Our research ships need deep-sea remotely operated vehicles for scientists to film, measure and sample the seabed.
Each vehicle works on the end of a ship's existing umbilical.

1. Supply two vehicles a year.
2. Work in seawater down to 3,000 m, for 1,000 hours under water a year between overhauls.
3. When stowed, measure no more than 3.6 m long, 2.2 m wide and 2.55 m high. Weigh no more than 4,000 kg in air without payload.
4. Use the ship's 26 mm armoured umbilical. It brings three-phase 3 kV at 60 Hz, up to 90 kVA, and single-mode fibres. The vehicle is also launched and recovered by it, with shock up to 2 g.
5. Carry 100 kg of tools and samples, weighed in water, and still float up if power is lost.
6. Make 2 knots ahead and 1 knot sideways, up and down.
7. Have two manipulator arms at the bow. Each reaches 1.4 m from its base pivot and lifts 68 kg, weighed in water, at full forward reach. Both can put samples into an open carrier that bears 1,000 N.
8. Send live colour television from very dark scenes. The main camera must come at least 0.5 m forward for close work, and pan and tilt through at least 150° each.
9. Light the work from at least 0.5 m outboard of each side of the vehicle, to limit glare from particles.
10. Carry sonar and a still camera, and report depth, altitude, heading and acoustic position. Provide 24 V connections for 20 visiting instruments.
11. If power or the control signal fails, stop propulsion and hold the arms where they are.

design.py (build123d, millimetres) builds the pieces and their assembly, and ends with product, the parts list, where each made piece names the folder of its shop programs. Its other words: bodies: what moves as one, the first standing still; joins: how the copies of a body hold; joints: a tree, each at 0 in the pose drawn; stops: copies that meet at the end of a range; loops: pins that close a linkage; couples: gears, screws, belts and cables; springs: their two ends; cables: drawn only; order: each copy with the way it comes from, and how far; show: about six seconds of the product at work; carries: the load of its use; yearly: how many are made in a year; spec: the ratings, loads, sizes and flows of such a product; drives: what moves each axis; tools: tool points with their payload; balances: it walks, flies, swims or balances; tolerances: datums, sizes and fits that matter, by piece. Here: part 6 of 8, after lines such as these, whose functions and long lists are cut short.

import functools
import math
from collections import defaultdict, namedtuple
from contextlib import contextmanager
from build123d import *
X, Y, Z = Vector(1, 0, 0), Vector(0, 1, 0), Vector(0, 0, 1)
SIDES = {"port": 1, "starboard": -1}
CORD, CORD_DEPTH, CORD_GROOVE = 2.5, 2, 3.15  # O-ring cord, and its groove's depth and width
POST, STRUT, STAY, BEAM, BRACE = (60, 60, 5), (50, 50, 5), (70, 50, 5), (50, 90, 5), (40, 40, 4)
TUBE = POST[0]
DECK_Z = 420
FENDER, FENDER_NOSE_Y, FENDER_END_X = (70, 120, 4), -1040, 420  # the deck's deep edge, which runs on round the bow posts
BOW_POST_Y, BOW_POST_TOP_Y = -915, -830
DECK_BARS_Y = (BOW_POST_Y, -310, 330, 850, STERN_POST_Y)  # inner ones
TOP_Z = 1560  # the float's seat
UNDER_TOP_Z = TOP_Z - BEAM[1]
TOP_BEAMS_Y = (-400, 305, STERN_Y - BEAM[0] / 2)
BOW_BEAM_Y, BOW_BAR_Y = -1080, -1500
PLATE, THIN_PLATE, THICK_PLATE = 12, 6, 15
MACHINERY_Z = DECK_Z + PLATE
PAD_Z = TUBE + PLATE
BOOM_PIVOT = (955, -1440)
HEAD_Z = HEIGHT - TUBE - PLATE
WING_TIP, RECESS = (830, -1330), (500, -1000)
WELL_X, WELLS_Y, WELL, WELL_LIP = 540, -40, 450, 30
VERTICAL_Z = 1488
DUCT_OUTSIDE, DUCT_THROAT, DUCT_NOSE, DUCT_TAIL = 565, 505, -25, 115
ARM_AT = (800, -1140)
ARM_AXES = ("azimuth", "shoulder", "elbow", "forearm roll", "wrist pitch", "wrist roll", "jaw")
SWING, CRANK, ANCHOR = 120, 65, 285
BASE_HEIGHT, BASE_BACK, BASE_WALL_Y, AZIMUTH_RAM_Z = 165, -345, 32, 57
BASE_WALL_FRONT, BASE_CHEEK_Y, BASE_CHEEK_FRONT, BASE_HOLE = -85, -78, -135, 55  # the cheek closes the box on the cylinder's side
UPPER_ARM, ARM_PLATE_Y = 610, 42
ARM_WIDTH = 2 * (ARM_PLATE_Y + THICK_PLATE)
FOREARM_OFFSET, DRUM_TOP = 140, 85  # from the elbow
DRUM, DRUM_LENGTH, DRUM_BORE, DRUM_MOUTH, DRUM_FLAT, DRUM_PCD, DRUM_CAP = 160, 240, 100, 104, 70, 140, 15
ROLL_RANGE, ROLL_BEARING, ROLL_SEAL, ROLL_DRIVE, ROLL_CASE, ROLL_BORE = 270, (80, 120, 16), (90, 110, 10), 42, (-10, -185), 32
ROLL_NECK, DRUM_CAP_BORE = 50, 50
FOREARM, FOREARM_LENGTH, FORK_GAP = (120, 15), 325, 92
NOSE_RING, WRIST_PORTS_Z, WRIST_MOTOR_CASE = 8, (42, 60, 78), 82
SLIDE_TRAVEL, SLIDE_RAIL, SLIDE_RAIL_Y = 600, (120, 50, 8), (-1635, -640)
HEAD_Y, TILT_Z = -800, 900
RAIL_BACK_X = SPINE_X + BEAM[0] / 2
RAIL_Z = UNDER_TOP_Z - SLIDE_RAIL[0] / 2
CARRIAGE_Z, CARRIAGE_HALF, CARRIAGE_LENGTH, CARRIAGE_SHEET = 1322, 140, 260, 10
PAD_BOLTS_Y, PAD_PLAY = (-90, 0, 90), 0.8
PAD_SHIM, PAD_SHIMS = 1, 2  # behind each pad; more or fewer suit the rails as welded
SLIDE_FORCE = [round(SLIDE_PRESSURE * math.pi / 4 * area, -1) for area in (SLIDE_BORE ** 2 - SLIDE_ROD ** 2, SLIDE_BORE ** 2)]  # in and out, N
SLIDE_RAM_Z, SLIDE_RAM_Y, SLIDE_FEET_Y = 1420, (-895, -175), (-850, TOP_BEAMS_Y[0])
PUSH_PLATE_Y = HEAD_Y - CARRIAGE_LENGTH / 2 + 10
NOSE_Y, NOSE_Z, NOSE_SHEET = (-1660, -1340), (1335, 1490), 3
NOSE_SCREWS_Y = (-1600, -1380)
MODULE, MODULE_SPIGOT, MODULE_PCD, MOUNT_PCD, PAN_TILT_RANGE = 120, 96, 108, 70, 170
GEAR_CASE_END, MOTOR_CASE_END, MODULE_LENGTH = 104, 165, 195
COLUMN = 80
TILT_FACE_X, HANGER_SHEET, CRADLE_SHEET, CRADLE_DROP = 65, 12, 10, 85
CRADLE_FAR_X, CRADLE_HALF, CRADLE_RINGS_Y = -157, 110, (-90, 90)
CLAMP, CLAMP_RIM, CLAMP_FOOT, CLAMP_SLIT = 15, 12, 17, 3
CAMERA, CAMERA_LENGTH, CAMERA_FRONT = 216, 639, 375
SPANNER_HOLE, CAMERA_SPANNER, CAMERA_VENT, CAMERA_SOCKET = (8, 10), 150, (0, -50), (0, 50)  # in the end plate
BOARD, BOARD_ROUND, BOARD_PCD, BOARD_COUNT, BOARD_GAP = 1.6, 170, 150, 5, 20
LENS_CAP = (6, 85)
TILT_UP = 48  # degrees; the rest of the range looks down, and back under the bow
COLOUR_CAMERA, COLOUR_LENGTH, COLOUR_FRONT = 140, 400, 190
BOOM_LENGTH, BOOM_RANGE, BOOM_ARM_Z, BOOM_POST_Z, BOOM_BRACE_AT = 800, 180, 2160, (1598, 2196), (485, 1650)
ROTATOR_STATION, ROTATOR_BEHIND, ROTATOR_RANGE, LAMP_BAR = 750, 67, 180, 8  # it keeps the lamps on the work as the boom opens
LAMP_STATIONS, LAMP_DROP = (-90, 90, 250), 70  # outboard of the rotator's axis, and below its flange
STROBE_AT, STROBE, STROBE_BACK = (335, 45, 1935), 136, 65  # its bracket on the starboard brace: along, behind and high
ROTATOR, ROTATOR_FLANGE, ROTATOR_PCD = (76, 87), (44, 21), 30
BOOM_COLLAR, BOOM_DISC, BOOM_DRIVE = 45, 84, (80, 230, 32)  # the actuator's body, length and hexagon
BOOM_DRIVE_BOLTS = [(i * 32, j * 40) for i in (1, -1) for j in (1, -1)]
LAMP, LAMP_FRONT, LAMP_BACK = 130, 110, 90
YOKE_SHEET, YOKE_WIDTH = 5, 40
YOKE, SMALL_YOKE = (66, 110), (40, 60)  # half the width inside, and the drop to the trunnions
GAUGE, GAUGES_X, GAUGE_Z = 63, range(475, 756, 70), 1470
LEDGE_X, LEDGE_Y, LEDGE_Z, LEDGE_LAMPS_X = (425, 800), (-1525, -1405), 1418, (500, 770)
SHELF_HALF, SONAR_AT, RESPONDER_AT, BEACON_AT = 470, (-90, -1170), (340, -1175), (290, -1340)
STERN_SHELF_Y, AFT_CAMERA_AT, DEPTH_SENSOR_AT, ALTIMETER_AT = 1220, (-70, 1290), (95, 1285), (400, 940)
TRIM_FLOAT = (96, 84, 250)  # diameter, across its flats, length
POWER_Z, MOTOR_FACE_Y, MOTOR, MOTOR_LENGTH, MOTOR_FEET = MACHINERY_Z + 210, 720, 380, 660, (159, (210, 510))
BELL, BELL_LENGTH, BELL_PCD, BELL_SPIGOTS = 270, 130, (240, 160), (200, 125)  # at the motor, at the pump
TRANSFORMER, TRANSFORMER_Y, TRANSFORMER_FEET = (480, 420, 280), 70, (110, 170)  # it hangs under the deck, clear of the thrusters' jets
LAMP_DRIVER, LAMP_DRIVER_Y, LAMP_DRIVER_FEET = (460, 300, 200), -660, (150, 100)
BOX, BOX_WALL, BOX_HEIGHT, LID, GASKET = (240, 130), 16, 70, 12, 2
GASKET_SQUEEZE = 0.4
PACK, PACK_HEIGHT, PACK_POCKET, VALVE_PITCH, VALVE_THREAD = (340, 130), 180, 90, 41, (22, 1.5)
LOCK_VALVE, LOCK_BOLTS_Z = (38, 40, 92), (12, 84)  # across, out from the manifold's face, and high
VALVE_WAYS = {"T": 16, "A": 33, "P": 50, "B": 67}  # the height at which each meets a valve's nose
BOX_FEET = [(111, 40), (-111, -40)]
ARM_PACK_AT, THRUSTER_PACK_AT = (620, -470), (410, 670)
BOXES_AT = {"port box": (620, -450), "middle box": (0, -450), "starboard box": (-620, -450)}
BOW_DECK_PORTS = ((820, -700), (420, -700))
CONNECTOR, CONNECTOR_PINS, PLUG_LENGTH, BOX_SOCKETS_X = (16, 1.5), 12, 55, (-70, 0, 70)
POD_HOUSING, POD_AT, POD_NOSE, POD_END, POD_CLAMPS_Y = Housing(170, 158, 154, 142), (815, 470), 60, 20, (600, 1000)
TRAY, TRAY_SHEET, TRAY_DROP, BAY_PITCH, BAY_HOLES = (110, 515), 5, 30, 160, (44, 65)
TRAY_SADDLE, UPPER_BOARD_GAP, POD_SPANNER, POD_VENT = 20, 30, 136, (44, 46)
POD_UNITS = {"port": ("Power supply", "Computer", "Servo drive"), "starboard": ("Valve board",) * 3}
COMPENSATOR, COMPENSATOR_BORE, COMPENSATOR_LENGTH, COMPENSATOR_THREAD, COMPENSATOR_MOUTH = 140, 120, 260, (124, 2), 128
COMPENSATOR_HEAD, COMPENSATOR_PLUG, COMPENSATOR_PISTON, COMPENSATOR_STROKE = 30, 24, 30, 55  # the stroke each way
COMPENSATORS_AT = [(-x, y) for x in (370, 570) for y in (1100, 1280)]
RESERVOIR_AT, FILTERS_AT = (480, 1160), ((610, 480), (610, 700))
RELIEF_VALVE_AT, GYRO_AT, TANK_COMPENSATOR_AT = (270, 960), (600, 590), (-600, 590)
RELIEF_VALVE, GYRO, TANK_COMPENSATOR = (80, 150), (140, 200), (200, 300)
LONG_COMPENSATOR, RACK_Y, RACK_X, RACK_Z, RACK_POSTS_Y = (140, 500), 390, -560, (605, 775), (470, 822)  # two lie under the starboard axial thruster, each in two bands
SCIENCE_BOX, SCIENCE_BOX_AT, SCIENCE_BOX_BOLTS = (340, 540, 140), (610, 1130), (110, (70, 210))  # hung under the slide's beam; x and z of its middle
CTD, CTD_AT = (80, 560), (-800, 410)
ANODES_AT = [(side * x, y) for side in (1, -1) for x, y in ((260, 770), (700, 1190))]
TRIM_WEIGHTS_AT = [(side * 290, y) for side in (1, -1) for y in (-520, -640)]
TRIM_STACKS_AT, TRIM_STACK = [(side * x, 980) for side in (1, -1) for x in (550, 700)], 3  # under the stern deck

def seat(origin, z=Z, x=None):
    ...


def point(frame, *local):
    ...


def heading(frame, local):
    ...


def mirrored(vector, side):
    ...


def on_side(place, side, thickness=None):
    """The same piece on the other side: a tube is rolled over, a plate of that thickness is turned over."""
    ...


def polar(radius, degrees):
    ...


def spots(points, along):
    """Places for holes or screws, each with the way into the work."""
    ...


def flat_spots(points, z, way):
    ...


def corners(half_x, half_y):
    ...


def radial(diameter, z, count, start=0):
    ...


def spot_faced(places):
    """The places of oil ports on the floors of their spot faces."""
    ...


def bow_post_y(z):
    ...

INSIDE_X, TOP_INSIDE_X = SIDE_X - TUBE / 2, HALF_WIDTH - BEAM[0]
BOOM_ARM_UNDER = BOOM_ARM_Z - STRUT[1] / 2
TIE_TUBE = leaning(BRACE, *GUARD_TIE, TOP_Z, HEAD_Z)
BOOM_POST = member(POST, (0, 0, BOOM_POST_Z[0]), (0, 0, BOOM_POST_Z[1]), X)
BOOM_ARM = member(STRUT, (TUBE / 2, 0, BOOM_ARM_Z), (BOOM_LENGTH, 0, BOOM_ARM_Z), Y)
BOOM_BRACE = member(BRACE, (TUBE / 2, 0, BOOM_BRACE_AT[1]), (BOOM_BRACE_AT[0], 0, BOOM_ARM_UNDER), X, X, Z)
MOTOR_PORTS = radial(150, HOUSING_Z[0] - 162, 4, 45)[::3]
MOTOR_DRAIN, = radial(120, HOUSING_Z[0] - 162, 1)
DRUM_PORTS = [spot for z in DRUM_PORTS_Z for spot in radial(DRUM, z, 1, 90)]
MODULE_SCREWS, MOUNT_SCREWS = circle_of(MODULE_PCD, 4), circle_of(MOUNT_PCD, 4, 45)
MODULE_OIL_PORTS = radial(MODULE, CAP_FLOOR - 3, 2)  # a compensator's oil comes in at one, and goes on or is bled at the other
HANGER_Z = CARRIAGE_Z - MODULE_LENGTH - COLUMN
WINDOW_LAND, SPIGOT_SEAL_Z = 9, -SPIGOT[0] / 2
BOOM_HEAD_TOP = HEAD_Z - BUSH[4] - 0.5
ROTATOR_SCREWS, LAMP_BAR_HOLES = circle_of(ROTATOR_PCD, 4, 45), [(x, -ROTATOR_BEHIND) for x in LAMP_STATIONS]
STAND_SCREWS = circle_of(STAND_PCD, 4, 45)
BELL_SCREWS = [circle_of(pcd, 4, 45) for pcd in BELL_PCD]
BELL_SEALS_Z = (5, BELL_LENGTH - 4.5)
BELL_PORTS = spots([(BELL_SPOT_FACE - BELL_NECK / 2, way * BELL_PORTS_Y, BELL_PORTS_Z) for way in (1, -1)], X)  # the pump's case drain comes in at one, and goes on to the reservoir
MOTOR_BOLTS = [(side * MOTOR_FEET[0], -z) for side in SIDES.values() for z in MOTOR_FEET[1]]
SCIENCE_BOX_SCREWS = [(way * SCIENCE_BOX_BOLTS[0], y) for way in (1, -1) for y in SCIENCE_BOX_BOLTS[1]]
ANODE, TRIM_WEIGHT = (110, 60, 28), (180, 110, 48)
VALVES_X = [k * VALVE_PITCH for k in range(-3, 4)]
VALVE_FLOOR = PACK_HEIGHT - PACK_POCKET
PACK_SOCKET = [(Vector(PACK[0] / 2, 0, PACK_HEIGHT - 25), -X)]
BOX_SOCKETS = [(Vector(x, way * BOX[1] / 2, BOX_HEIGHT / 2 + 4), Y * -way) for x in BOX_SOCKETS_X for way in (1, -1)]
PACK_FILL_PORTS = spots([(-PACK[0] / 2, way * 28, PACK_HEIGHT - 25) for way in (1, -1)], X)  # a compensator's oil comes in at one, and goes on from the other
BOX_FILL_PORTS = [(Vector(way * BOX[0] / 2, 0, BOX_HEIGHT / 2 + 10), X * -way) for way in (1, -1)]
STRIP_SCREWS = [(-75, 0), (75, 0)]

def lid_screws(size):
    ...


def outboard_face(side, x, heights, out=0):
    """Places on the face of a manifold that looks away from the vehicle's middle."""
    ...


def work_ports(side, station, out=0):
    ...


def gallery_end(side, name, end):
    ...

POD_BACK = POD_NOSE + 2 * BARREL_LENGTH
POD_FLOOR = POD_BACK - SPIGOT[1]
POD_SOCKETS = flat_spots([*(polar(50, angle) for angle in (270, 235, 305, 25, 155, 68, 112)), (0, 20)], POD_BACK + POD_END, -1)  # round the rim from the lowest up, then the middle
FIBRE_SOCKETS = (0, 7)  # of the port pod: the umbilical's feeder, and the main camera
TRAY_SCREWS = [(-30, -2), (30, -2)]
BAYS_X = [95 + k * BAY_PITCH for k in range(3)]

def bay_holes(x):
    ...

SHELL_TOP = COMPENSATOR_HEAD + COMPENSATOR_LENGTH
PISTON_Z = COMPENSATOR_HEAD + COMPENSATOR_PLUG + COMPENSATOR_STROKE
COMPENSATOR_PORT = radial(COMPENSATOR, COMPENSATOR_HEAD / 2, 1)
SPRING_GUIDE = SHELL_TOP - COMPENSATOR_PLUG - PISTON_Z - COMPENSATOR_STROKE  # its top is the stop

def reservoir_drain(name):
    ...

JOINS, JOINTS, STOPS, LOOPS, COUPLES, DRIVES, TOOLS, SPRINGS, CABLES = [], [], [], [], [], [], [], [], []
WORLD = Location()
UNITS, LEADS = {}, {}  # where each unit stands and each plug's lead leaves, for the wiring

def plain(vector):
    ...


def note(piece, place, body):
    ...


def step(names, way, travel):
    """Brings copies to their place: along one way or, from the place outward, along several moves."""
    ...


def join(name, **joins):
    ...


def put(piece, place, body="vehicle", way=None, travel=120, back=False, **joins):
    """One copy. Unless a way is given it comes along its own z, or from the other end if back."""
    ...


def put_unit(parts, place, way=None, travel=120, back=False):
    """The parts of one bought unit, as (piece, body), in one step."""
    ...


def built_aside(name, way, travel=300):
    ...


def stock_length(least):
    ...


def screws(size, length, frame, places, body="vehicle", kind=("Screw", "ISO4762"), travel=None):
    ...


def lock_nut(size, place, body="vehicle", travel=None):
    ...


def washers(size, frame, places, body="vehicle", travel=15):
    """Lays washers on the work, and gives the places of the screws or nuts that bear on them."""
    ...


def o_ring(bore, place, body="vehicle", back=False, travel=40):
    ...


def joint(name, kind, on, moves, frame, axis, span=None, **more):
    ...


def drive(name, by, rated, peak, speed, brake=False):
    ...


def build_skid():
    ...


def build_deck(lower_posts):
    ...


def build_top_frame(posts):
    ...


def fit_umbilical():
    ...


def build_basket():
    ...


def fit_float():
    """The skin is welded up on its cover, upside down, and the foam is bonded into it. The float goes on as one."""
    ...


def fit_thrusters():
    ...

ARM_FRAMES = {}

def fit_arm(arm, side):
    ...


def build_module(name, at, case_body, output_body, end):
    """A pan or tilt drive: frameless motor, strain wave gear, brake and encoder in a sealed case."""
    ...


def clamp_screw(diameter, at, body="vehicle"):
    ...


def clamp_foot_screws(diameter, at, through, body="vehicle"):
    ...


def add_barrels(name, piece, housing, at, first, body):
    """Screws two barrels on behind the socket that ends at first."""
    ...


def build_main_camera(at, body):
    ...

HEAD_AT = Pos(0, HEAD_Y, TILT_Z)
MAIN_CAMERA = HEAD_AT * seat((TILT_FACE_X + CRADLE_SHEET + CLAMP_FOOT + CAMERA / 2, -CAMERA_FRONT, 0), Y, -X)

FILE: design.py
COLOUR_CAMERA_AT = HEAD_AT * seat((CRADLE_FAR_X - CRADLE_SHEET - CLAMP_FOOT - COLOUR_CAMERA / 2, -COLOUR_FRONT, 0), Y, -X)


def fit_camera_head():
    ram_at = seat((0, SLIDE_RAM_Y[1], SLIDE_RAM_Z), -Y, Z)
    ram = put_unit([("Slide cylinder barrel", "vehicle"), ("Slide cylinder rod", "carriage")], ram_at, way=-Z, travel=200)
    screws(10, 25, WORLD, flat_spots([(0, y) for y in SLIDE_FEET_Y], UNDER_TOP_Z + BEAM[2], -1), travel=120)
    pan, tilt = seat((0, HEAD_Y, CARRIAGE_Z - MODULE_LENGTH), Z, X), HEAD_AT * seat((TILT_FACE_X, 0, 0), -X, -Y)
    with built_aside("carriage", -Y, 1000):
        carriage = put("Carriage", Pos(0, HEAD_Y, CARRIAGE_Z), "carriage")
        put("Push plate", seat((0, PUSH_PLATE_Y, SLIDE_RAM_Z), Y, X), "carriage", way=Z, weld=carriage)
        for side in SIDES.values():
            pad = seat((side * (CARRIAGE_HALF + CARRIAGE_SHEET), HEAD_Y, RAIL_Z), X * side, Z)
            for k in range(PAD_SHIMS):
                put("Pad shim", pad * Pos(0, 0, k * PAD_SHIM), "carriage")
            put("Slide pad", pad * Pos(0, 0, PAD_SHIMS * PAD_SHIM), "carriage")
            screws(8, 30, pad, flat_spots([(0, y) for y in PAD_BOLTS_Y], -CARRIAGE_SHEET, 1), "carriage")
        with built_aside("pan module", -Z, 60):
            LEADS["pan"] = build_module("camera pan", pan, "carriage", "pan head", PAN_TILT_RANGE / 2)
        screws(8, 18, pan, flat_spots(MOUNT_SCREWS, MODULE_LENGTH + CARRIAGE_SHEET, -1), "carriage")
    lock_nut(16, seat((0, PUSH_PLATE_Y, SLIDE_RAM_Z), -Y), "carriage")
    joint("camera slide", "slide", "vehicle", "carriage", HEAD_AT, -Y, (0, SLIDE_TRAVEL))
    drive("camera slide", ram, *SLIDE_FORCE, 60, brake=True)
    put("Slide nose", seat((0, NOSE_Y[0], sum(NOSE_Z) / 2), Y, X), back=True, travel=350)
    for side in SIDES.values():
        screws(6, 10, WORLD, spots([(side * (RAIL_BACK_X + NOSE_SHEET), y, RAIL_Z) for y in NOSE_SCREWS_Y], X * -side))

    put("Pan column", pan * Pos(0, 0, -COLUMN), "pan head", back=True, travel=30)
    put("Tilt hanger", seat((0, HEAD_Y, HANGER_Z), -Z, X), "pan head", travel=30)
    screws(8, 100, pan, flat_spots(MOUNT_SCREWS, -COLUMN - HANGER_SHEET, 1), "pan head")
    with built_aside("tilt module", -Y, 300):
        LEADS["tilt"] = build_module("camera tilt", tilt, "pan head", "cradle", TILT_UP)
        plug_ports("Port plug", UNITS["camera tilt"], spot_faced(MODULE_OIL_PORTS[1:]), "pan head")
    screws(8, 20, tilt, flat_spots(MOUNT_SCREWS, MODULE_LENGTH + HANGER_SHEET, -1), "pan head")
    rings = [(piece, diameter, HEAD_AT * seat((camera.position.X, y, 0), Y, Z * way)) for piece, diameter, camera, way in
             (("Camera clamp", CAMERA, MAIN_CAMERA, 1), ("Colour camera clamp", COLOUR_CAMERA, COLOUR_CAMERA_AT, -1)) for y in CRADLE_RINGS_Y]
    clamps = []
    with built_aside("cradle", -Z, 180):
        put("Camera cradle", HEAD_AT * Pos(0, 0, -CRADLE_DROP - CRADLE_SHEET), "cradle")
        for piece, diameter, ring in rings:
            clamps.append(put(piece, ring * Pos(0, 0, -CLAMP / 2), "cradle", way=heading(ring, Y), travel=30))
            clamp_foot_screws(diameter, ring, CRADLE_SHEET, "cradle")
    screws(8, 20, tilt, flat_spots(MOUNT_SCREWS, -CRADLE_SHEET, 1), "cradle")
    with built_aside("main camera", [Y * -510]):
        barrels = build_main_camera(MAIN_CAMERA, "cradle")
    put("Camera connector", MAIN_CAMERA * Pos(*CAMERA_SOCKET, CAMERA_LENGTH), "cradle", way=[Y * 30, X * 170, Y * -1000])
    colour = put("Colour camera", COLOUR_CAMERA_AT, "cradle", back=True, travel=350)
    for clamp, held, (_, diameter, ring) in zip(clamps, (*barrels, colour, colour), rings):
        join(clamp, clamp=held)
        clamp_screw(diameter, ring, "cradle")
    for piece, at in (("Camera cap", MAIN_CAMERA), ("Colour camera cap", COLOUR_CAMERA_AT)):
        put(piece, at, piece.lower(), back=True)
        joint(piece.lower(), "slide", "cradle", piece.lower(), at, -Z, (0, LENS_CAP[1] + 20), loose=True)


GAUGE_PANEL = seat((0, BOW_BAR_Y + STRUT[0] / 2, 0), -Y, X)


def bolt(frame, at, along, grip, body="vehicle", travel=None, nut_travel=None):
    """An M10 screw through a grip, with a lock nut behind."""
    screws(10, stock_length(grip + 13), frame, spots([at], along), body, travel=travel)
    lock_nut(10, frame * seat(Vector(at) + along * grip, along), body, nut_travel)


def hang(name, pieces, at, out, look, grip, body="vehicle", small=False):
    """Sets a unit in its yoke, looking this way, and bolts the yoke on at a point of a face that looks out. A small yoke is bolted on first."""
    yoke, (inside, drop) = seat(at, out, X), SMALL_YOKE if small else YOKE
    UNITS[name] = seat(Vector(at) + out * drop, look, X)

    def set_in():
        put_unit([(piece, body) for piece in pieces], UNITS[name], way=out, travel=100)
        for way in (1, -1):
            screws(8, 16, yoke, spots([(way * (inside + YOKE_SHEET), 0, drop)], X * -way), body)

    if small:
        put("Small yoke", yoke, body)
    else:
        with built_aside(name, out, 40):
            put("Lamp yoke", yoke, body)
            set_in()
    bolt(yoke, (0, 0, -grip), Z, grip + YOKE_SHEET, body, 180)
    if small:
        set_in()


def stand(piece, at, out, through, name=None):
    place = seat(at, out, X)
    put(piece, place)
    screws(6, stock_length(through + 9), place, flat_spots(STAND_SCREWS, -through, 1), travel=250)
    UNITS[name or piece] = place


def ahead(down):
    return Vector(0, *polar(1, 180 + down))


def fit_sensors():
    for name, side in SIDES.items():
        for x in GAUGES_X:
            put_unit([("Gauge case", "vehicle"), ("Gauge dial", "vehicle")], GAUGE_PANEL * Pos(side * x, GAUGE_Z, PLATE), travel=40)
        hang(f"{name} bow lamp", ("Lamp body", "Lamp glass"), (side * LEDGE_LAMPS_X[0], BOOM_PIVOT[1], LEDGE_Z), -Z, ahead(5), PLATE)
        tie = on_side(TIE_TUBE.place, side) * Pos(0, 0, TIE_TUBE.length / 2)
        out = Y * -side
        put("Trim float", tie * Pos(out * (BRACE[1] + TRIM_FLOAT[1]) / 2), way=heading(tie, out), travel=30)
        bolt(tie, out * (BRACE[1] / 2 + TRIM_FLOAT[1]), -out, BRACE[1] + TRIM_FLOAT[1])
    hang("halogen lamp", ("Halogen body", "Halogen glass"), (-LEDGE_LAMPS_X[1], BOOM_PIVOT[1], LEDGE_Z), -Z, ahead(10), PLATE, small=True)
    hang("sonar", ("Sonar body", "Sonar head"), (*SONAR_AT, TOP_Z + THIN_PLATE), Z, -Y, THIN_PLATE)
    hang("aft camera", ("Monochrome camera",), (*AFT_CAMERA_AT, UNDER_TOP_Z - THIN_PLATE), -Z, Y, THIN_PLATE)
    stand("Responder", (*RESPONDER_AT, TOP_Z + THIN_PLATE), Z, THIN_PLATE)
    stand("Beacon", (*BEACON_AT, TOP_Z + THIN_PLATE), Z, THIN_PLATE)
    stand("Depth sensor", (*DEPTH_SENSOR_AT, UNDER_TOP_Z - THIN_PLATE), -Z, THIN_PLATE)
    stand("Altimeter", (*ALTIMETER_AT, DECK_Z), -Z, PLATE)
    stand("Gyrocompass", (*GYRO_AT, DECK_Z), -Z, PLATE)


ROTATOR_AT = Pos(BOOM_PIVOT[0] - ROTATOR_STATION, BOOM_PIVOT[1] + ROTATOR_BEHIND, BOOM_ARM_UNDER)


FLOOD = ("Lamp body", "Lamp glass"), 5, LAMP_BACK  # its pieces, how far it looks down, and where its lead leaves
BOOM_UNITS = {"port": (FLOOD, FLOOD), "starboard": ((("Still camera",), 15, 220), (("Monochrome camera",), 35, 110), FLOOD)}


def fit_boom_lamps(name, side, arm, brace):
    """Lamps and cameras on a bar, which a rotator turns back as the boom swings out."""
    boom, lamps = f"{name} boom", f"{name} lamps"
    at, bar_z = Pos(mirrored(ROTATOR_AT.position, side)), -ROTATOR_FLANGE[1] - LAMP_DROP - LAMP_BAR
    put("Rotator bracket", on_side(ROTATOR_AT * Pos(0, 0, -LAMP_BAR), side, LAMP_BAR), boom, way=-Z, weld=arm)
    rotator = put_unit([("Rotator case", boom), ("Rotator shaft", lamps)], at)
    screws(6, 20, at, flat_spots(STAND_SCREWS, -LAMP_BAR, 1), boom)
    with built_aside(lamps, -Z, 60):
        put("Lamp bar" if side > 0 else "Camera bar", at * on_side(Pos(0, 0, bar_z), side, LAMP_BAR), lamps)
        for k, ((x, y), (pieces, down, _)) in enumerate(zip(LAMP_BAR_HOLES, BOOM_UNITS[name]), 1):
            hang(f"{boom} unit {k}", pieces, point(at, side * x, y, bar_z), -Z, ahead(down), LAMP_BAR, lamps)
        put("Lamp post", at * Pos(0, 0, bar_z + LAMP_BAR), lamps, travel=30)
    screws(6, 90, at, flat_spots(ROTATOR_SCREWS, bar_z, 1), lamps)
    if side < 0:
        bolt_at = Vector(STROBE_AT[0] - BOOM_PIVOT[0], BOOM_PIVOT[1] + STROBE_AT[1], STROBE_AT[2])
        put("Strobe bracket", Pos(bolt_at), boom, way=Y, weld=brace)
        hang("strobe", ("Strobe",), bolt_at, -Z, ahead(15), PLATE, boom)
    joint(lamps, "hinge", boom, lamps, at, Z * -side, (0, ROTATOR_RANGE), after={boom: 90})
    drive(lamps, rotator, 14, 20, 30, brake=True)


def fit_boom(name, side, head_plate):
    body = f"{name} boom"
    at = Pos(side * BOOM_PIVOT[0], BOOM_PIVOT[1], 0) * Rot(0, 0, 90 + 90 * side)
    put("Flanged bush", at * seat((0, 0, HEAD_Z), -Z), travel=20, press=head_plate)
    actuator_at = at * Pos(0, 0, TOP_Z)
    with built_aside(body, -Y, 400):
        post = put("Boom post", at * BOOM_POST.place, body)
        put("Boom head", at, body, weld=post)
        arm = put("Boom arm", at * BOOM_ARM.place, body, way=heading(at, X), weld=post)
        brace = put("Boom brace", at * BOOM_BRACE.place, body, way=-Y, weld=[post, arm])
        put("Boom foot", at, body, back=True, weld=post)
        fit_boom_lamps(name, side, arm, brace)
    put("Boom pin", at * Pos(0, 0, BOOM_HEAD_TOP), body, travel=50)
    actuator = put_unit([("Boom actuator case", "vehicle"), ("Boom actuator shaft", body)], actuator_at, back=True, travel=60)
    screws(8, 25, actuator_at, flat_spots(BOOM_DRIVE_BOLTS, -THICK_PLATE, 1))
    joint(body, "hinge", "vehicle", body, actuator_at, Z * side, (0, BOOM_RANGE))
    drive(body, actuator, 340, 340, 20, brake=True)


def connector(frame, at, along, body="vehicle", piece="Connector"):
    """Screws in a connector; gives the body, point and direction at which its lead leaves."""
    place = frame * seat(at, -along)
    put(piece, place, body, travel=20)
    return body, point(place, 0, 0, PLUG_LENGTH), heading(place, Z)


POWER_AT = seat((0, MOTOR_FACE_Y, POWER_Z), -Y, -Z)
UNDER_DECK = 120  # how far a screw comes up between the deck's bars


def fit_power_unit():
    shaft = "power shaft"
    with built_aside("power unit", [Z * 10, Y * 1200]):
        motor = put_unit([("Main motor case", "vehicle"), ("Main motor rotor", shaft)], POWER_AT)
        o_ring(BELL_SPIGOTS[0] - 2 * CORD_DEPTH, POWER_AT * Pos(0, 0, BELL_SEALS_Z[0]), travel=70)
        put("Shaft coupling", POWER_AT, shaft)
        put("Bell housing", POWER_AT, travel=150)
        screws(12, 40, POWER_AT, flat_spots(BELL_SCREWS[0], 18, -1))
        with built_aside("pump", -Y, 120):
            put_unit([("Pump case", "vehicle"), ("Pump shaft", shaft)], POWER_AT)
            o_ring(BELL_SPIGOTS[1] - 2 * CORD_DEPTH, POWER_AT * Pos(0, 0, BELL_SEALS_Z[1]), back=True, travel=70)
        for hole in BELL_SCREWS[1]:
            screws(12, 40, POWER_AT, flat_spots([hole], BELL_LENGTH + 20, -1))
    screws(12, 35, POWER_AT, spots([(POWER_Z - DECK_Z, y, z) for y, z in MOTOR_BOLTS], -X))
    joint(shaft, "hinge", "vehicle", shaft, POWER_AT, Z)
    drive(shaft, motor, 300, 600, 10600)
    transformer, driver = (seat((0, y, DECK_Z), -Z, X) for y in (TRANSFORMER_Y, LAMP_DRIVER_Y))
    put("Transformer", transformer, way=[Z * -70, Y * 1600])
    screws(12, 35, transformer, flat_spots(corners(*TRANSFORMER_FEET), -PLATE, 1))
    put("Lamp driver", driver, way=[Z * -70, Y * -1200])
    screws(10, 25, driver, flat_spots(corners(*LAMP_DRIVER_FEET), -THIN_PLATE, 1))


def close_box(kind, size, at, height):
    lid_z = height + GASKET - GASKET_SQUEEZE
    put(f"{kind} gasket", at * Pos(0, 0, height - GASKET_SQUEEZE / 2), travel=20)
    put(f"{kind} lid", at * Pos(0, 0, lid_z), travel=20)
    screws(6, 25, at, washers(6, at, flat_spots(lid_screws(size), lid_z + LID, -1)))


def plug_ports(piece, frame, ports, body="vehicle"):
    for at, along in ports:
        put(piece, frame * seat(at, -along), body, travel=20)


def fit_valve_pack(side_name, kind, at, way, spare=(), last=False, slide=None):
    """spare: the valves that are kept for a dive's own tools, whose ports are plugged; last: the galleries end here; slide: the camera slide's valve."""
    name, side = f"{side_name} {kind} pack", SIDES[side_name]
    with built_aside(name, way, 150):
        put(f"{side_name.capitalize()} manifold", at)
        step([note("Slide valve" if k == slide else "Valve", at * Pos(x, 0, VALVE_FLOOR), "vehicle") for k, x in enumerate(VALVES_X)], Z, 180)
        if kind == "arm":
            step([note("Lock valve", at * seat((x, -side * PACK[1] / 2, 0), Y * -side, X * side), "vehicle") for x in VALVES_X], heading(at, Y * -side), 20)
            screws(6, 50, at, [spot for x in VALVES_X for spot in outboard_face(side, x, LOCK_BOLTS_Z, LOCK_VALVE[1])])
        plug_ports("Port plug", at, [spot for station in spare for spot in work_ports(side, station)])
        plug_ports("Gallery plug", at, [gallery_end(side, "T", 1)] * last)
        LEADS[name] = connector(at, *PACK_SOCKET[0])
        close_box("Pack", PACK, at, PACK_HEIGHT)
    screws(10, 25, at, flat_spots(BOX_FEET, -PLATE, 1), travel=UNDER_DECK)
    UNITS[name] = at

def fit_junction_box(name, at, last):
    """last: the compensator's line ends here, at a bleed plug."""
    with built_aside(name, Z, 100):
        put("Junction box", at)
        put("Terminal block", at * Pos(0, 0, BOX_WALL))
        screws(4, 12, at, flat_spots(STRIP_SCREWS, BOX_WALL + 6, -1))
        LEADS[name] = [connector(at, *socket_at) for socket_at in BOX_SOCKETS]
        plug_ports("Port plug", at, BOX_FILL_PORTS[:last])
        close_box("Box", BOX, at, BOX_HEIGHT)
    screws(10, 20, at, flat_spots(BOX_FEET, -THIN_PLATE, 1), travel=FENDER[1] + 30)
    UNITS[name] = at


def fit_pod(name, side):
    diameter = POD_HOUSING.outside
    at = seat((side * POD_AT[0], POD_AT[1], MACHINERY_Z + CLAMP_FOOT + diameter / 2), Y, -X)
    rings = [at * Pos(0, 0, y - POD_AT[1]) * Rot(0, 90 + 90 * side, 0) for y in POD_CLAMPS_Y]
    clamps = []
    for ring in rings:
        clamps.append(put("Pod clamp", ring * Pos(0, 0, -CLAMP / 2), way=Z, travel=30))
        clamp_foot_screws(diameter, ring, PLATE)
    with built_aside(f"{name} pod", Y, 1000):
        put("Pod nose", at)
        barrels = add_barrels(f"{name} pod", "Pod barrel", POD_HOUSING, at, POD_NOSE, "vehicle")
        with built_aside(f"{name} pod chassis", Y, 560):
            put("Pod end plate", at)
            o_ring(POD_HOUSING.land - 2 * CORD_DEPTH, at * Pos(0, 0, POD_BACK + SPIGOT_SEAL_Z), back=True)
            tray = at * seat((0, -TRAY_DROP, POD_FLOOR), Y, -Z)
            with built_aside(f"{name} pod tray", -Y, 30):
                sheet = put("Pod tray", tray * Pos(15, 0, 0))
                for x in BAYS_X:
                    put("Tray saddle", at * Pos(0, 0, POD_FLOOR - x - TRAY_SADDLE / 2), way=-Z, travel=30, weld=sheet)
            screws(6, 16, at, flat_spots(TRAY_SCREWS, POD_FLOOR - TRAY_SHEET, 1))
            for k, (x, unit) in enumerate(zip(BAYS_X, POD_UNITS[name])):
                bay = tray * Pos(x, 0, TRAY_SHEET)
                if unit == "Valve board":  # the first bay has two, one for each thruster pack
                    for post, gap in (("Board post", BOARD_GAP), ("Long board post", UPPER_BOARD_GAP))[:1 if k else 2]:
                        step([note(post, bay * Pos(*hole), "vehicle") for hole in bay_holes(0)], Z, 15)
                        put(unit, bay * Pos(0, 0, gap), travel=30)
                        bay *= Pos(0, 0, gap + BOARD)
                else:
                    put(unit, bay, travel=30)
                    bay *= Pos(0, 0, 2)
                screws(4, 8, bay, flat_spots(bay_holes(0), 0, -1))
            LEADS[f"{name} pod"] = [connector(at, *socket_at, piece="Hybrid connector" if side > 0 and k in FIBRE_SOCKETS else "Connector") for k, socket_at in enumerate(POD_SOCKETS)]
            plug_ports("Port plug", at, flat_spots([POD_VENT], POD_BACK + POD_END, -1))
    for clamp, barrel, ring in zip(clamps, barrels, rings):
        join(clamp, clamp=barrel)
        clamp_screw(diameter, ring)
    UNITS[f"{name} pod"] = at


def fit_compensator(number, x, y):
    name, at = f"compensator {number}", Pos(x, y, MACHINERY_Z)
    piston_at, spring_z = at * Pos(0, 0, PISTON_Z), PISTON_Z + COMPENSATOR_PISTON
    with built_aside(name, Z, 30):
        head = put("Compensator head", at)
        o_ring(COMPENSATOR_MOUTH - 2 * CORD_DEPTH, at * Pos(0, 0, COMPENSATOR_HEAD + 4.5))
        put("Compensator shell", at * Pos(0, 0, COMPENSATOR_HEAD), travel=40)
        with built_aside(f"{name} piston", Z, 200):
            piston = put("Compensator piston", piston_at, name)
            o_ring(COMPENSATOR_BORE - 2 * CORD_DEPTH, piston_at * Pos(0, 0, COMPENSATOR_PISTON / 2), name, back=True)
            put("Guide rod", piston_at * Pos(0, 0, SPRING_GUIDE), name, travel=30)
        spring = put("Compensator spring", at * Pos(0, 0, spring_z), travel=250)
        put("Compensator cap", at * seat((0, 0, SHELL_TOP + 10), -Z), back=True, travel=120)
    screws(6, 25, at, flat_spots(STAND_SCREWS, -PLATE, 1), travel=UNDER_DECK)
    joint(name, "slide", "vehicle", name, at, Z, (-COMPENSATOR_STROKE, COMPENSATOR_STROKE), holds_by="load")
    SPRINGS.append({"copy": spring, "from": [name, plain(point(at, 0, 0, spring_z))], "to": ["vehicle", plain(point(at, 0, 0, SHELL_TOP - COMPENSATOR_PLUG))]})
    UNITS[name] = at


def fit_long_compensators():
    diameter = LONG_COMPENSATOR[0]
    x = RACK_X - CLAMP_FOOT - diameter / 2
    for number, z in enumerate(RACK_Z, 1):
        rings = [seat((x, y, z), -Y, Z) for y in RACK_POSTS_Y]
        bands = []
        for ring in rings:
            bands.append(put("Compensator band", ring * Pos(0, 0, -CLAMP / 2), way=-X, travel=20))
            clamp_foot_screws(diameter, ring, THICK_PLATE)
        UNITS[f"long compensator {number}"] = at = seat((x, RACK_Y, z), Y, X)
        unit = put("Long compensator", at, back=True, travel=460)
        for band, ring in zip(bands, rings):
            join(band, clamp=unit)
            clamp_screw(diameter, ring)


def science_box(side):
    return seat((side * SCIENCE_BOX_AT[0], TOP_BEAMS_Y[0] - PLATE / 2, SCIENCE_BOX_AT[1]), -Y, X)


def fit_machinery():
    fit_power_unit()
    stand("Tank compensator", (*TANK_COMPENSATOR_AT, DECK_Z), -Z, PLATE)
    fit_long_compensators()
    lengthwise = Rot(0, 0, 90)
    for name, side in SIDES.items():
        fit_valve_pack(name, "arm", Pos(side * ARM_PACK_AT[0], ARM_PACK_AT[1], PAD_Z) * lengthwise, [Z * 15, Y * -900], last=side > 0)
        fit_valve_pack(name, "thruster", Pos(side * THRUSTER_PACK_AT[0], THRUSTER_PACK_AT[1], MACHINERY_Z) * lengthwise, Z, spare=(4, 5) if side > 0 else (3, 4, 5), slide=3 if side > 0 else None)
    for name, (x, y) in BOXES_AT.items():
        fit_junction_box(name, Pos(x, y, DECK_Z + THIN_PLATE), last=x > 0)
    for number, at in enumerate(COMPENSATORS_AT, 1):
        fit_compensator(number, *at)
    for side in SIDES.values():
        put("Science box", science_box(side), travel=60)
        screws(10, 25, science_box(side), flat_spots(SCIENCE_BOX_SCREWS, -PLATE, 1))
    stand("CTD probe", (*CTD_AT, MACHINERY_Z), Z, PLATE)
    stand("Oil reservoir", (*RESERVOIR_AT, MACHINERY_Z), Z, PLATE)
    stand("Relief valve", (*RELIEF_VALVE_AT, MACHINERY_Z), Z, PLATE)
    for number, at in enumerate(FILTERS_AT, 1):
        stand("Oil filter", (*at, MACHINERY_Z), Z, PLATE, f"filter {number}")
    for name, side in SIDES.items():
        fit_pod(name, side)
    for piece, places, (*_, height), deck in (("Anode", ANODES_AT, ANODE, PLATE), ("Trim weight", TRIM_WEIGHTS_AT, TRIM_WEIGHT, THIN_PLATE)):
        for x, y in places:
            put(piece, Pos(x, y, DECK_Z + deck), travel=500)
            bolt(WORLD, (x, y, DECK_Z + deck + height), -Z, height + deck, nut_travel=UNDER_DECK)
    for x, y in TRIM_STACKS_AT:
        for k in range(TRIM_STACK):
            put("Trim weight", seat((x, y, DECK_Z - k * TRIM_WEIGHT[2]), -Z, Y), travel=30)
        bolt(WORLD, (x, y, MACHINERY_Z), -Z, PLATE + TRIM_STACK * TRIM_WEIGHT[2], nut_travel=UNDER_DECK)


# ---------------------------------------------------------------- the vehicle

head_plates = build_top_frame(build_deck(build_skid()))
fit_machinery()
fit_thrusters()
fit_sensors()
fit_camera_head()
build_basket()
for side_name, side_sign in SIDES.items():
    fit_arm(side_name, side_sign)
fit_float()
fit_umbilical()
for (side_name, side_sign), head_plate in zip(SIDES.items(), head_plates):
    fit_boom(side_name, side_sign, head_plate)


# ---------------------------------------------------------------- hoses and cables, tied along the frame
# Each hose is drawn from port to port, without its end fittings and ties

HOSE, LEAD, OIL_LINE = "black rubber", "#222226 rubber", "#8c2a20 rubber"
ARM_HOSE, BOOM_HOSE, THRUSTER_HOSE, ARM_MAIN, MAIN_HOSE, SUCTION_HOSE, FILL_LINE = 6, 10, 14, 16, 25, 38, 8
DRAIN_HOSE, FIBRE, HARNESS = 12, 2, 8
INNER_LEAD, SENSOR_LEAD, INNER_FEEDER, PLUG_LEAD, FEEDER_LEAD, POWER_LEAD = 3, 5, 5.5, 12, 16, 22
BEND = 3.5  # radius, in diameters
UNDER_BARS_Z, UNDER_BEAMS_Z, OVER_PACKS_Z = DECK_Z - TUBE - 12, UNDER_TOP_Z - 12, MACHINERY_Z + PACK_HEIGHT + 70
SIDE_LANE_X, SPINE_LANE_X = INSIDE_X - 12, RAIL_BACK_X + 20
BEHIND_BOW_BEAM = (BOW_BEAM_Y + BEAM[0] / 2 + RECESS[1]) / 2
POD_LANE, POD_LANES = 67, ((-90, -65, -40, -15), (235, 215, 190), (-55, -30, -5), (25,), (155,), (68,), (112,), (90,))  # along the barrel's wall: each socket's lead turns past the tray through these angles
LOOM_PITCH, LOOM_Z, LOOM_X, LOOM_OVER_DRUM = ARM_HOSE + 1, BASE_HEIGHT + 15, -62, DRUM_CAP + 30
LOOM_RING, TRUNK = 10.5, 7  # seven hoses lie loose round the sensors' lead in the roll actuator's bore, and fill a quarter of it; the trunk is the station of that lead and of the drain
DRAIN_X, DRAIN_Z = ARM_AT[0] + (TRUNK - 3) * LOOM_PITCH, PAD_Z + LOOM_Z + LOOM_PITCH  # each side's drain main, under the deck
DRAIN_RISER, DRAIN_TOP_Z = (SPINE_LANE_X + 17, DECK_BARS_Y[2]), UNDER_BEAMS_Z - 32
TRANSFORMER_BACK = TRANSFORMER_Y + TRANSFORMER[1] / 2 - 15
WINDOW_LANE_Y = DECK_BARS_Y[1] + 65  # where leads come up through the deck's windows
# Service loops are left untied, and pay out over their joint's whole range: how far each stands out from its ties
SHOULDER_LOOP, BOOM_LOOP, PAN_LOOP, TILT_LOOP, UMBILICAL_LOOP = 150, 105, 115, 150, 170
TERMINAL_MATES = {"near coils": "far coils", "supply": "bus", "bus": "supply"}


def run(*corners, body="vehicle", frame=WORLD, side=1):
    """A stretch that is tied to one body, with its share of a service loop."""
    return body, [mirrored(point(frame, corner), side) for corner in corners]


def into(lead, length, *before):
    """The stretch that ends in a plug or port, and comes to it straight for this length."""
    body, at, out = lead
    return body, [*map(Vector, before), at + out * length, at]


def out_of(lead, length, *after):
    body, corners = into(lead, length, *after[::-1])
    return body, corners[::-1]


def port(frame, at, along, body="vehicle"):
    return body, point(frame, at), -heading(frame, along)


def cable(diameter, finish, *stretches):
    """Stretches on one body join up, with rounded corners; between two bodies the cable hangs free."""
    joined, through = [], []
    for body, corners in stretches:
        if joined and joined[-1][0] == body:
            joined[-1][1].extend(corners)
        else:
            joined.append((body, list(corners)))
    for body, corners in joined:
        legs = [b - a for a, b in zip(corners, corners[1:])]
        marks = [(corners[0], legs[0])]
        for k, (corner, before, after) in enumerate(zip(corners[1:], legs, legs[1:])):
            rooms = [leg.length * (0.95 if last else 0.49) for leg, last in ((before, k == 0), (after, k == len(legs) - 2))]
            cut = min(BEND * diameter * math.tan(math.radians(before.get_angle(after)) / 2), *rooms)
            if cut > 0.5:
                marks += [(corner - before.normalized() * cut, before), (corner + after.normalized() * cut, after)]
        through += [[body, [round(v, 1) for v in at], [round(v, 3) for v in way.normalized()]] for at, way in (*marks, (corners[-1], legs[-1]))]
    CABLES.append({"d": diameter, "finish": finish, "through": through})


def work_port(pack, station, level):
    """An arm's hoses leave from the station's lock valve."""
    side, kind, _ = pack.split()
    return port(UNITS[pack], *work_ports(SIDES[side], station, LOCK_VALVE[1] * (kind == "arm"))[level])


def gallery_port(pack, gallery, aft):
    return port(UNITS[pack], *gallery_end(SIDES[pack.split()[0]], gallery, 1 if aft else -1))


def fill_port(unit, to_port):
    ports = [port(UNITS[unit], *spot) for spot in (BOX_FILL_PORTS if unit in BOXES_AT else PACK_FILL_PORTS)]
    return sorted(ports, key=lambda lead: lead[1].X)[to_port]


def box_socket(box, place, aft):
    """place: 0 for the socket nearest the middle of the vehicle, up to 2."""
    return sorted(LEADS[box][0 if aft else 1::2], key=lambda lead: lead[1].X * (-1 if box == "starboard box" else 1))[place]


def compensator_port(number):
    return port(UNITS[f"compensator {number}"], *spot_faced(COMPENSATOR_PORT)[0])


def rear_plug(unit, back, body="vehicle"):
    return body, point(UNITS[unit], 0, 0, -back), heading(UNITS[unit], -Z)


def arm_loom(arm, station, level, lane):
    """The way of one hose or lead from behind the arm's base to its actuator: behind the upper arm, over the elbow, and down the roll actuator's bore."""
    base, shoulder, drum, fork, hand = ARM_FRAMES[arm]
    lift, way = level * LOOM_PITCH, 1 - 2 * level
    if station == 0:
        body, at, out = LEADS[f"{arm} azimuth"][level]
        z = 106 + lift
        return [run((BASE_BACK - 70, lane, LOOM_Z + lift), (BASE_BACK - 70, -7, z), (BASE_BACK + 22, -7, z), (BASE_BACK + 40, -30, z), *[(BASE_CHEEK_FRONT + 20, -55, z)] * level, frame=base), into((body, at, out), 30, at + out * 30 + Z * 35)]
    low, high, rise, fall = LOOM_Z + lift, LOOM_Z + lift + SHOULDER_LOOP, BASE_BACK + LOOM_PITCH - lift, BASE_BACK + 9 * LOOM_PITCH + lift
    stretches = [run((rise, lane, low), (rise, lane, high), (fall, lane, high), (fall, lane, low), (-230, lane, low), frame=base)]  # the shoulder's loop stands under the bow deck
    if station == 1 and level:
        return stretches + [into(LEADS[f"{arm} shoulder"][1], 45)]
    top = {1: ANCHOR - 85, 2: UPPER_ARM - (80 if level else 290)}.get(station, UPPER_ARM - 20)
    bight = [(LOOM_X + 16, lane, top)] * ((station, level) == (2, 1))  # the elbow cylinder's gland swings away from the loom
    stretches.append(run((LOOM_X - lift, lane, 110), (LOOM_X - lift, lane, top), *bight, body=f"{arm} upper arm", frame=shoulder))
    if station < 3:
        return stretches + [into(LEADS[f"{arm} {ARM_AXES[station]}"][level], 12)]
    core = (0, 0) if (station, level) == (TRUNK, 0) else (0, way * (ROLL_BORE + DRUM_CAP_BORE) / 4) if station == 3 else polar(LOOM_RING, way * (station - 3.5) * 360 / 7)
    over = LOOM_OVER_DRUM + lift
    stretches.append(run((20 - FOREARM_OFFSET, lane, over), (-45, core[1], over), (*core, over), (*core, ROLL_CASE[0]), body=f"{arm} elbow", frame=drum))
    if station == 3:
        return stretches
    rank = 3 if (station, level) == (TRUNK, 1) else (station - 4) % 3
    forearm, tube = f"{arm} forearm", polar(40, way * (31 + 10 * rank))
    corners = [(*core, FOREARM_LENGTH + 50), (*core, FOREARM_LENGTH + 30), (core[0] + 9, 1.6 * core[1], FOREARM_LENGTH - 20)]
    if station == 4 and not level:
        body, at, out = LEADS[f"{arm} wrist pitch"][0]
        return stretches + [run(*corners[:2], body=forearm, frame=fork), into((body, at + out * ARM_HOSE / 2, heading(fork, Z)), 30)]  # a banjo fitting
    window, drop = way * (8 + 7 * min(rank, 2)), 8 * (rank == 3)
    corners += [(*tube, 262), (*tube, 164 - drop), (46, window, 146 - drop), (72, window, 132 - drop)]
    if station == 4:
        return stretches + [run(*corners, body=forearm, frame=fork), into(LEADS[f"{arm} wrist pitch"][1], 15)]
    beside = way * (ARM_WIDTH / 2 + 8)
    corners += [(72, beside, 110), ((station - 6) * LOOM_PITCH, beside, 70), ((station - 6) * LOOM_PITCH, beside, 10)]
    at, along = radial(WRIST_MOTOR_CASE, WRIST_PORTS_Z[station - 5], 1, -90 * way)[0]
    return stretches + [run(*corners, body=forearm, frame=fork), into(port(hand, at, along, f"{arm} wrist"), 36, point(hand, at - along * 36 - Z * 30))]


def plumb_arm(arm, side):
    for station in range(len(ARM_AXES)):
        lane = side * (station - 3) * LOOM_PITCH
        for level in (0, 1):
            _, at, out = lead = work_port(f"{arm} arm pack", station, level)
            z, reach = PAD_Z + LOOM_Z + level * LOOM_PITCH, 34 - 10 * level
            cable(ARM_HOSE, HOSE, out_of(lead, reach, (at.X + reach * out.X, at.Y, z), (side * ARM_AT[0] + lane, at.Y, z)), *arm_loom(arm, station, level, lane))
    base, shoulder, drum, fork, _ = ARM_FRAMES[arm]
    x, lane, (_, y), elbow = side * DRAIN_X, side * (TRUNK - 3) * LOOM_PITCH, BOW_DECK_PORTS[0], f"{arm} elbow"
    cable(ARM_HOSE, OIL_LINE, run((x, DECK_BARS_Y[1], DRAIN_Z), (x, y, DRAIN_Z)), *arm_loom(arm, TRUNK, 1, lane))
    _, at, out = lead = port(drum, *spot_faced(DRUM_PORTS)[0], elbow)
    cable(ARM_HOSE, OIL_LINE, run((-25, 0, LOOM_OVER_DRUM + LOOM_PITCH), (-25, 0, LOOM_OVER_DRUM + 25), (0, DRUM / 2 + 25, LOOM_OVER_DRUM + 25), body=elbow, frame=drum), into(lead, 26))

    # One lead serves the arm's sensors, on a bus: it ends at the wrist's resolver, and the five others are spliced into it
    _, at, _ = lead = box_socket(f"{arm} box", 1, aft=False)
    cable(SENSOR_LEAD, OIL_LINE, out_of(lead, 60, (x - side * 12, y, at.Z), (x - side * 12, y, PAD_Z + LOOM_Z), (x, y - 60, PAD_Z + LOOM_Z)), *arm_loom(arm, TRUNK, 0, lane))
    splices = {"azimuth": run((BASE_BACK - 40, lane, LOOM_Z), (BASE_BACK - 40, -7, 99), (BASE_BACK + 25, -7, 99), (BASE_BACK + 45, -28, 99), frame=base),
               "shoulder": run((LOOM_X, lane, ANCHOR - 50), (LOOM_X + 8, lane, ANCHOR - 40), body=f"{arm} upper arm", frame=shoulder),
               "elbow": run((LOOM_X, lane, UPPER_ARM - ANCHOR + 50), (LOOM_X + 8, lane, UPPER_ARM - ANCHOR + 40), body=f"{arm} upper arm", frame=shoulder),
               "wrist pitch": run((*polar(40, 31), 245), (30, 0, 245), body=f"{arm} forearm", frame=fork)}
    for axis, splice in splices.items():
        cable(INNER_LEAD, OIL_LINE, splice, into(LEADS[f"{arm} {axis} sensor"], 8))
    cable(INNER_LEAD, OIL_LINE, run((-30, 0, LOOM_OVER_DRUM), (-20.5, 0, DRUM_CAP + 10), (-20.5, 0, ROLL_CASE[0]), body=elbow, frame=drum))


def plumb_thruster_pack(name, side):
    """Hoses rise beside the pack. All but the lateral thruster's then climb the after lift post, down which the three motors' drain comes."""
    def rise(station, level, column=None):
        _, at, out = lead = work_port(f"{name} thruster pack", station, level)
        reach = 62 - 17 * level
        foot = [(abs(at.X + reach * out.X), at.Y, OVER_PACKS_Z + 16 * (1 - level))]
        if column is not None:
            x, y = SPINE_LANE_X + 16 * column, DECK_BARS_Y[2] + 45 + 16 * level
            foot += [(x, y, 800), (x, y, UNDER_BEAMS_Z - 16 * level)]
        return out_of(lead, reach), run(*foot, side=side)

    def motor_port(thruster, key):
        return [sorted((port(UNITS[f"{name} {thruster} thruster"], *spot) for spot in MOTOR_PORTS), key=lambda lead: key(lead[1]))[level] for level in (0, 1)]

    for level in (0, 1):
        z = UNDER_BEAMS_Z - 16 * level
        _, at, out = lead = motor_port("lateral", lambda at: -at.Z)[level]
        x, height = 400 - 45 * level, (at + out * 100).Z
        cable(THRUSTER_HOSE, HOSE, *rise(0, level), run((x, 460, OVER_PACKS_Z), *[(x, 460, height)] * (height > OVER_PACKS_Z + 50), side=side), into(lead, 100))

        _, at, out = lead = motor_port("vertical", lambda at: abs(at.X))[level]
        under, y, gap = at + out * 95, 90 + 45 * level, (VERTICAL_Z - DUCT_NOSE + TOP_Z) / 2
        way_in = [(SPINE_LANE_X + 8, y, z), (SPINE_LANE_X + 8, y, gap), *[(WELL_X, y + 10, gap)] * level, (abs(under.X), under.Y, gap)]
        cable(THRUSTER_HOSE, HOSE, *rise(1, level, 1), run(*way_in, side=side), into(lead, 95))

        _, at, out = lead = motor_port("axial", lambda at: abs(at.X))[level]
        above = at + out * 80
        cable(THRUSTER_HOSE, HOSE, *rise(6, level, 3), run((abs(above.X), DECK_BARS_Y[2] + 45 + 16 * level, z), (abs(above.X), above.Y, z), side=side), into(lead, 80))

        x, inward = SIDE_LANE_X - 12 * level, Vector(-side, 1, 0).normalized()
        lead = "vehicle", Vector(side * BOOM_PIVOT[0], BOOM_PIVOT[1], TOP_Z - 130 - 50 * level) + inward * (BOOM_DRIVE[0] / 2 - 3), inward
        cable(BOOM_HOSE, HOSE, *rise(2, level, 2), run((x, DECK_BARS_Y[2], z), (x, BOW_POST_Y, UNDER_BEAMS_Z), (x - 50, -1250, UNDER_BEAMS_Z), side=side), into(lead, 80))

        if side > 0:
            lead = "vehicle", Vector(25, SLIDE_RAM_Y[level] + 20 - 40 * level, SLIDE_RAM_Z), X
            cable(BOOM_HOSE, HOSE, *rise(3, level, 0), run((80, DECK_BARS_Y[2] + 45 + 16 * level, z), (80, lead[1].Y, z)), into(lead, 55))

    drains = {thruster: port(UNITS[f"{name} {thruster} thruster"], *MOTOR_DRAIN) for thruster in ("axial", "vertical", "lateral")}
    (x, y), at, down_y = DRAIN_RISER, drains["axial"][1], 250
    cable(FILL_LINE, OIL_LINE, out_of(drains["axial"], DRAIN_TOP_Z - at.Z), run((abs(at.X), y, DRAIN_TOP_Z), (x, y, DRAIN_TOP_Z), (x, y, MACHINERY_Z + 45), (x + 35, down_y, MACHINERY_Z + 45), (x + 35, down_y, DRAIN_Z), (DRAIN_X, down_y, DRAIN_Z), side=side))
    lane_y = drains["vertical"][1].Y + 88
    cable(FILL_LINE, OIL_LINE, out_of(drains["vertical"], 88), run((WELL_X, lane_y, gap), (SPINE_LANE_X + 8, lane_y, gap), (SPINE_LANE_X + 8, lane_y, DRAIN_TOP_Z), (x, y, DRAIN_TOP_Z - 40), side=side))
    at = drains["lateral"][1]
    cable(FILL_LINE, OIL_LINE, out_of(drains["lateral"], y - at.Y), run((x, y, at.Z), side=side))
    end_x, end_y = reservoir_drain(name)
    cable(DRAIN_HOSE, OIL_LINE, run((side * DRAIN_X, DECK_BARS_Y[1], DRAIN_Z), (side * DRAIN_X, end_y, DRAIN_Z), (end_x, end_y, DRAIN_Z), (end_x, end_y, MACHINERY_Z)))


def plumb_power_unit():
    """Both galleries run through the four packs in a row: port thrusters, starboard thrusters, starboard arm, port arm."""
    pump_y, top = MOTOR_FACE_Y - BELL_LENGTH - 180, MACHINERY_Z + 500
    (filter_x, first_y), (_, second_y) = FILTERS_AT
    feed_z, drain_z = (MACHINERY_Z + VALVE_WAYS[gallery] for gallery in "PT")
    cable(MAIN_HOSE, HOSE, run((105, pump_y, POWER_Z), (380, pump_y, POWER_Z), (380, pump_y, top), (filter_x, first_y, top), (filter_x, first_y, MACHINERY_Z + 345)))
    cable(MAIN_HOSE, HOSE, run((filter_x, first_y + 65, feed_z), (filter_x, second_y - 65, feed_z)))
    cable(MAIN_HOSE, HOSE, run((filter_x, second_y + 65, feed_z), (filter_x, second_y + 240, feed_z)), into(gallery_port("port thruster pack", "P", True), 100))
    cable(MAIN_HOSE, HOSE, out_of(gallery_port("port thruster pack", "T", True), 70, (RESERVOIR_AT[0], 950, drain_z), (RESERVOIR_AT[0], RESERVOIR_AT[1] - 150, drain_z)))
    cable(SUCTION_HOSE, HOSE, run((*RESERVOIR_AT, MACHINERY_Z + 425), (*RESERVOIR_AT, top + 70), (-100, 1050, top + 70), (-230, pump_y, top + 70), (-230, pump_y, POWER_Z), (-105, pump_y, POWER_Z)))
    (x, y), (body, height) = RELIEF_VALVE_AT, RELIEF_VALVE
    cable(MAIN_HOSE, HOSE, run((215, pump_y, POWER_Z), (215, y - 160, POWER_Z + 20), (x, y - 160, MACHINERY_Z + 70), (x, y - body / 2, MACHINERY_Z + 70)))
    cable(MAIN_HOSE, HOSE, run((x, y + body / 2, MACHINERY_Z + 70), (x, RESERVOIR_AT[1], MACHINERY_Z + 70), (RESERVOIR_AT[0] - 138, RESERVOIR_AT[1], MACHINERY_Z + 70)))
    inlet, outlet = (port(POWER_AT, *spot) for spot in BELL_PORTS)
    cable(DRAIN_HOSE, OIL_LINE, out_of(port(POWER_AT, (-130, 0, BELL_LENGTH + 135), X), 45), into(inlet, 85))
    x, y = reservoir_drain("pump")
    aside = math.copysign(125, outlet[1].X), outlet[1].Y
    cable(DRAIN_HOSE, OIL_LINE, out_of(outlet, 55, (*aside, outlet[1].Z + 55), (*aside, MACHINERY_Z + 60), (aside[0] / 3, aside[1], MACHINERY_Z + 30), (aside[0] / 3, aside[1], DRAIN_Z), (200, y, DRAIN_Z), (x, y, DRAIN_Z), (x, y, MACHINERY_Z)))
    for k, gallery in enumerate("PT"):
        for packs, hose in (("thruster pack", MAIN_HOSE), ("arm pack", ARM_MAIN)):
            cable(hose, HOSE, out_of(gallery_port(f"port {packs}", gallery, False), 95), into(gallery_port(f"starboard {packs}", gallery, False), 95))
        x, start, end = -680 - 20 * k, gallery_port("starboard thruster pack", gallery, True), gallery_port("starboard arm pack", gallery, True)
        y, z = start[1].Y + 70, start[1].Z
        cable(ARM_MAIN, HOSE, out_of(start, 70, (x, y, z), (x, 420, z), (x - 90, 180, z), (x - 90, 180, end[1].Z)), into(end, 120))


def plumb_compensators():
    """One presses on the main motor, one on the four valve packs in a row, one on the three boxes, and the large one on the transformer; the fifth serves the camera head."""
    leads, z = [compensator_port(n) for n in (1, 3, 4)], MACHINERY_Z + 90
    pack_z, box_y = fill_port("port thruster pack", 0)[1].Z, BOXES_AT["middle box"][1]
    (_, fore), (_, aft) = COMPENSATORS_AT[:2]
    ways = ([run((-260, fore, POWER_Z), (12 - MOTOR / 2, fore, POWER_Z))],
            [run((-470, fore, z), (-470, 1000, z), (-590, 900, z - 8), (-590, 425, z - 8), (-500, 425, pack_z)), into(fill_port("starboard thruster pack", 0), 75)],
            [run((-470, aft, z), (-470, (fore + aft) / 2, z), (-275, (fore + aft) / 2, z), (-275, -280, z + 40), (-790, -280, z + 40), (-790, box_y, z)), into(fill_port("starboard box", 0), 50)])
    for lead, way in zip(leads, ways):
        cable(FILL_LINE, OIL_LINE, out_of(lead, abs(way[0][1][0].X - lead[1].X)), *way)
    (x, y), low = TANK_COMPENSATOR_AT, DECK_Z - 110
    cable(FILL_LINE, OIL_LINE, run((x + TANK_COMPENSATOR[0] / 2 - 10, y, low), (-150, y, low), (-150, TRANSFORMER_BACK, low)))
    cable(FILL_LINE, OIL_LINE, out_of(fill_port("starboard thruster pack", 1), 45, (-290, 455, z - 14), (290, 455, z - 14)), into(fill_port("port thruster pack", 0), 45))
    end = fill_port("port arm pack", 1)
    cable(FILL_LINE, OIL_LINE, out_of(fill_port("port thruster pack", 1), 45, (700, 400, pack_z), (760, 180, pack_z), (760, 180, UNDER_BARS_Z - 40), (end[1].X, -100, UNDER_BARS_Z - 40), (end[1].X, -700, UNDER_BARS_Z - 40)), into(end, 60))
    first, second = fill_port("port arm pack", 0), fill_port("starboard arm pack", 1)
    under_driver = [(side * 330, first[1].Y - 50, DECK_Z - LAMP_DRIVER[2] - 25) for side in SIDES.values()]
    cable(FILL_LINE, OIL_LINE, out_of(first, 50, *under_driver), into(second, 50))
    for first, second in (("starboard box", "middle box"), ("middle box", "port box")):
        cable(FILL_LINE, OIL_LINE, out_of(fill_port(first, 1), 35), into(fill_port(second, 0), 35))


def wire_science_boxes():
    """Each has a lead from the side box below it, and a long compensator of its own."""
    bottom, y = SCIENCE_BOX_AT[1] - SCIENCE_BOX[1] / 2 + 12, TOP_BEAMS_Y[0] - SCIENCE_BOX[2] / 2
    for number, (name, side) in enumerate(SIDES.items(), 1):
        _, at, _ = lead = box_socket(f"{name} box", 0, aft=True)
        cable(PLUG_LEAD, LEAD, out_of(lead, 45, (at.X, at.Y + 45, bottom - 170), (at.X, y, bottom - 110), (at.X, y, bottom)))
        _, at, _ = lead = rear_plug(f"long compensator {number}", 0)
        lane = DECK_BARS_Y[1] - 50
        cable(FILL_LINE, OIL_LINE, out_of(lead, 50, (-SIDE_LANE_X, at.Y - 50, at.Z), (-SIDE_LANE_X, lane, at.Z), (side * SCIENCE_BOX_AT[0], lane, at.Z), (side * SCIENCE_BOX_AT[0], y, at.Z), (side * SCIENCE_BOX_AT[0], y, bottom)))
    x, z = 70 - SCIENCE_BOX_AT[0] - SCIENCE_BOX[0] / 2, bottom - 160
    cable(PLUG_LEAD, LEAD, run((x, y, bottom), (x, y, z), (-SIDE_LANE_X, y, z), (-SIDE_LANE_X, CTD_AT[1], z), (CTD_AT[0] - 30, CTD_AT[1], z)))


def plumb_gauges(name, side):
    # A side's five gauge lines run as one bundle, past the gauges' backs and to its arm pack; their branches to the filters and compensators are left out
    back, x, y = BOW_BAR_Y + STRUT[0] / 2 + 6 + PLUG_LEAD / 2, 810, -1400
    post = [(SIDE_LANE_X - 16, bow_post_y(z), z) for z in (UNDER_BEAMS_Z - 40, DECK_Z + 160)]
    bundle = run((GAUGES_X[0], back, GAUGE_Z), (x, back, GAUGE_Z), (x, y, GAUGE_Z - 15), (x + 20, y + 80, UNDER_BEAMS_Z - 40), *post, (BOW_DECK_PORTS[0][0] - 20, -725, DECK_Z + 100), (BOW_DECK_PORTS[0][0] - 20, -725, UNDER_BARS_Z - 20), side=side)
    end = gallery_port("port arm pack", "P", True) if side > 0 else fill_port("starboard arm pack", 0)
    cable(PLUG_LEAD, OIL_LINE, bundle, into(end, 70, end[1] + end[2] * 70 + Z * (UNDER_BARS_Z - 20 - end[1].Z)))


def pod_lead(pod, number, down=True):
    """From a pod's socket aft and, through the stern deck's window, down under the bars."""
    _, at, _ = lead = LEADS[f"{pod} pod"][number]
    reach = 50 + 16 * number
    return out_of(lead, reach, *[(at.X, at.Y + reach, UNDER_BARS_Z - 14 * (number % 3))] * down)
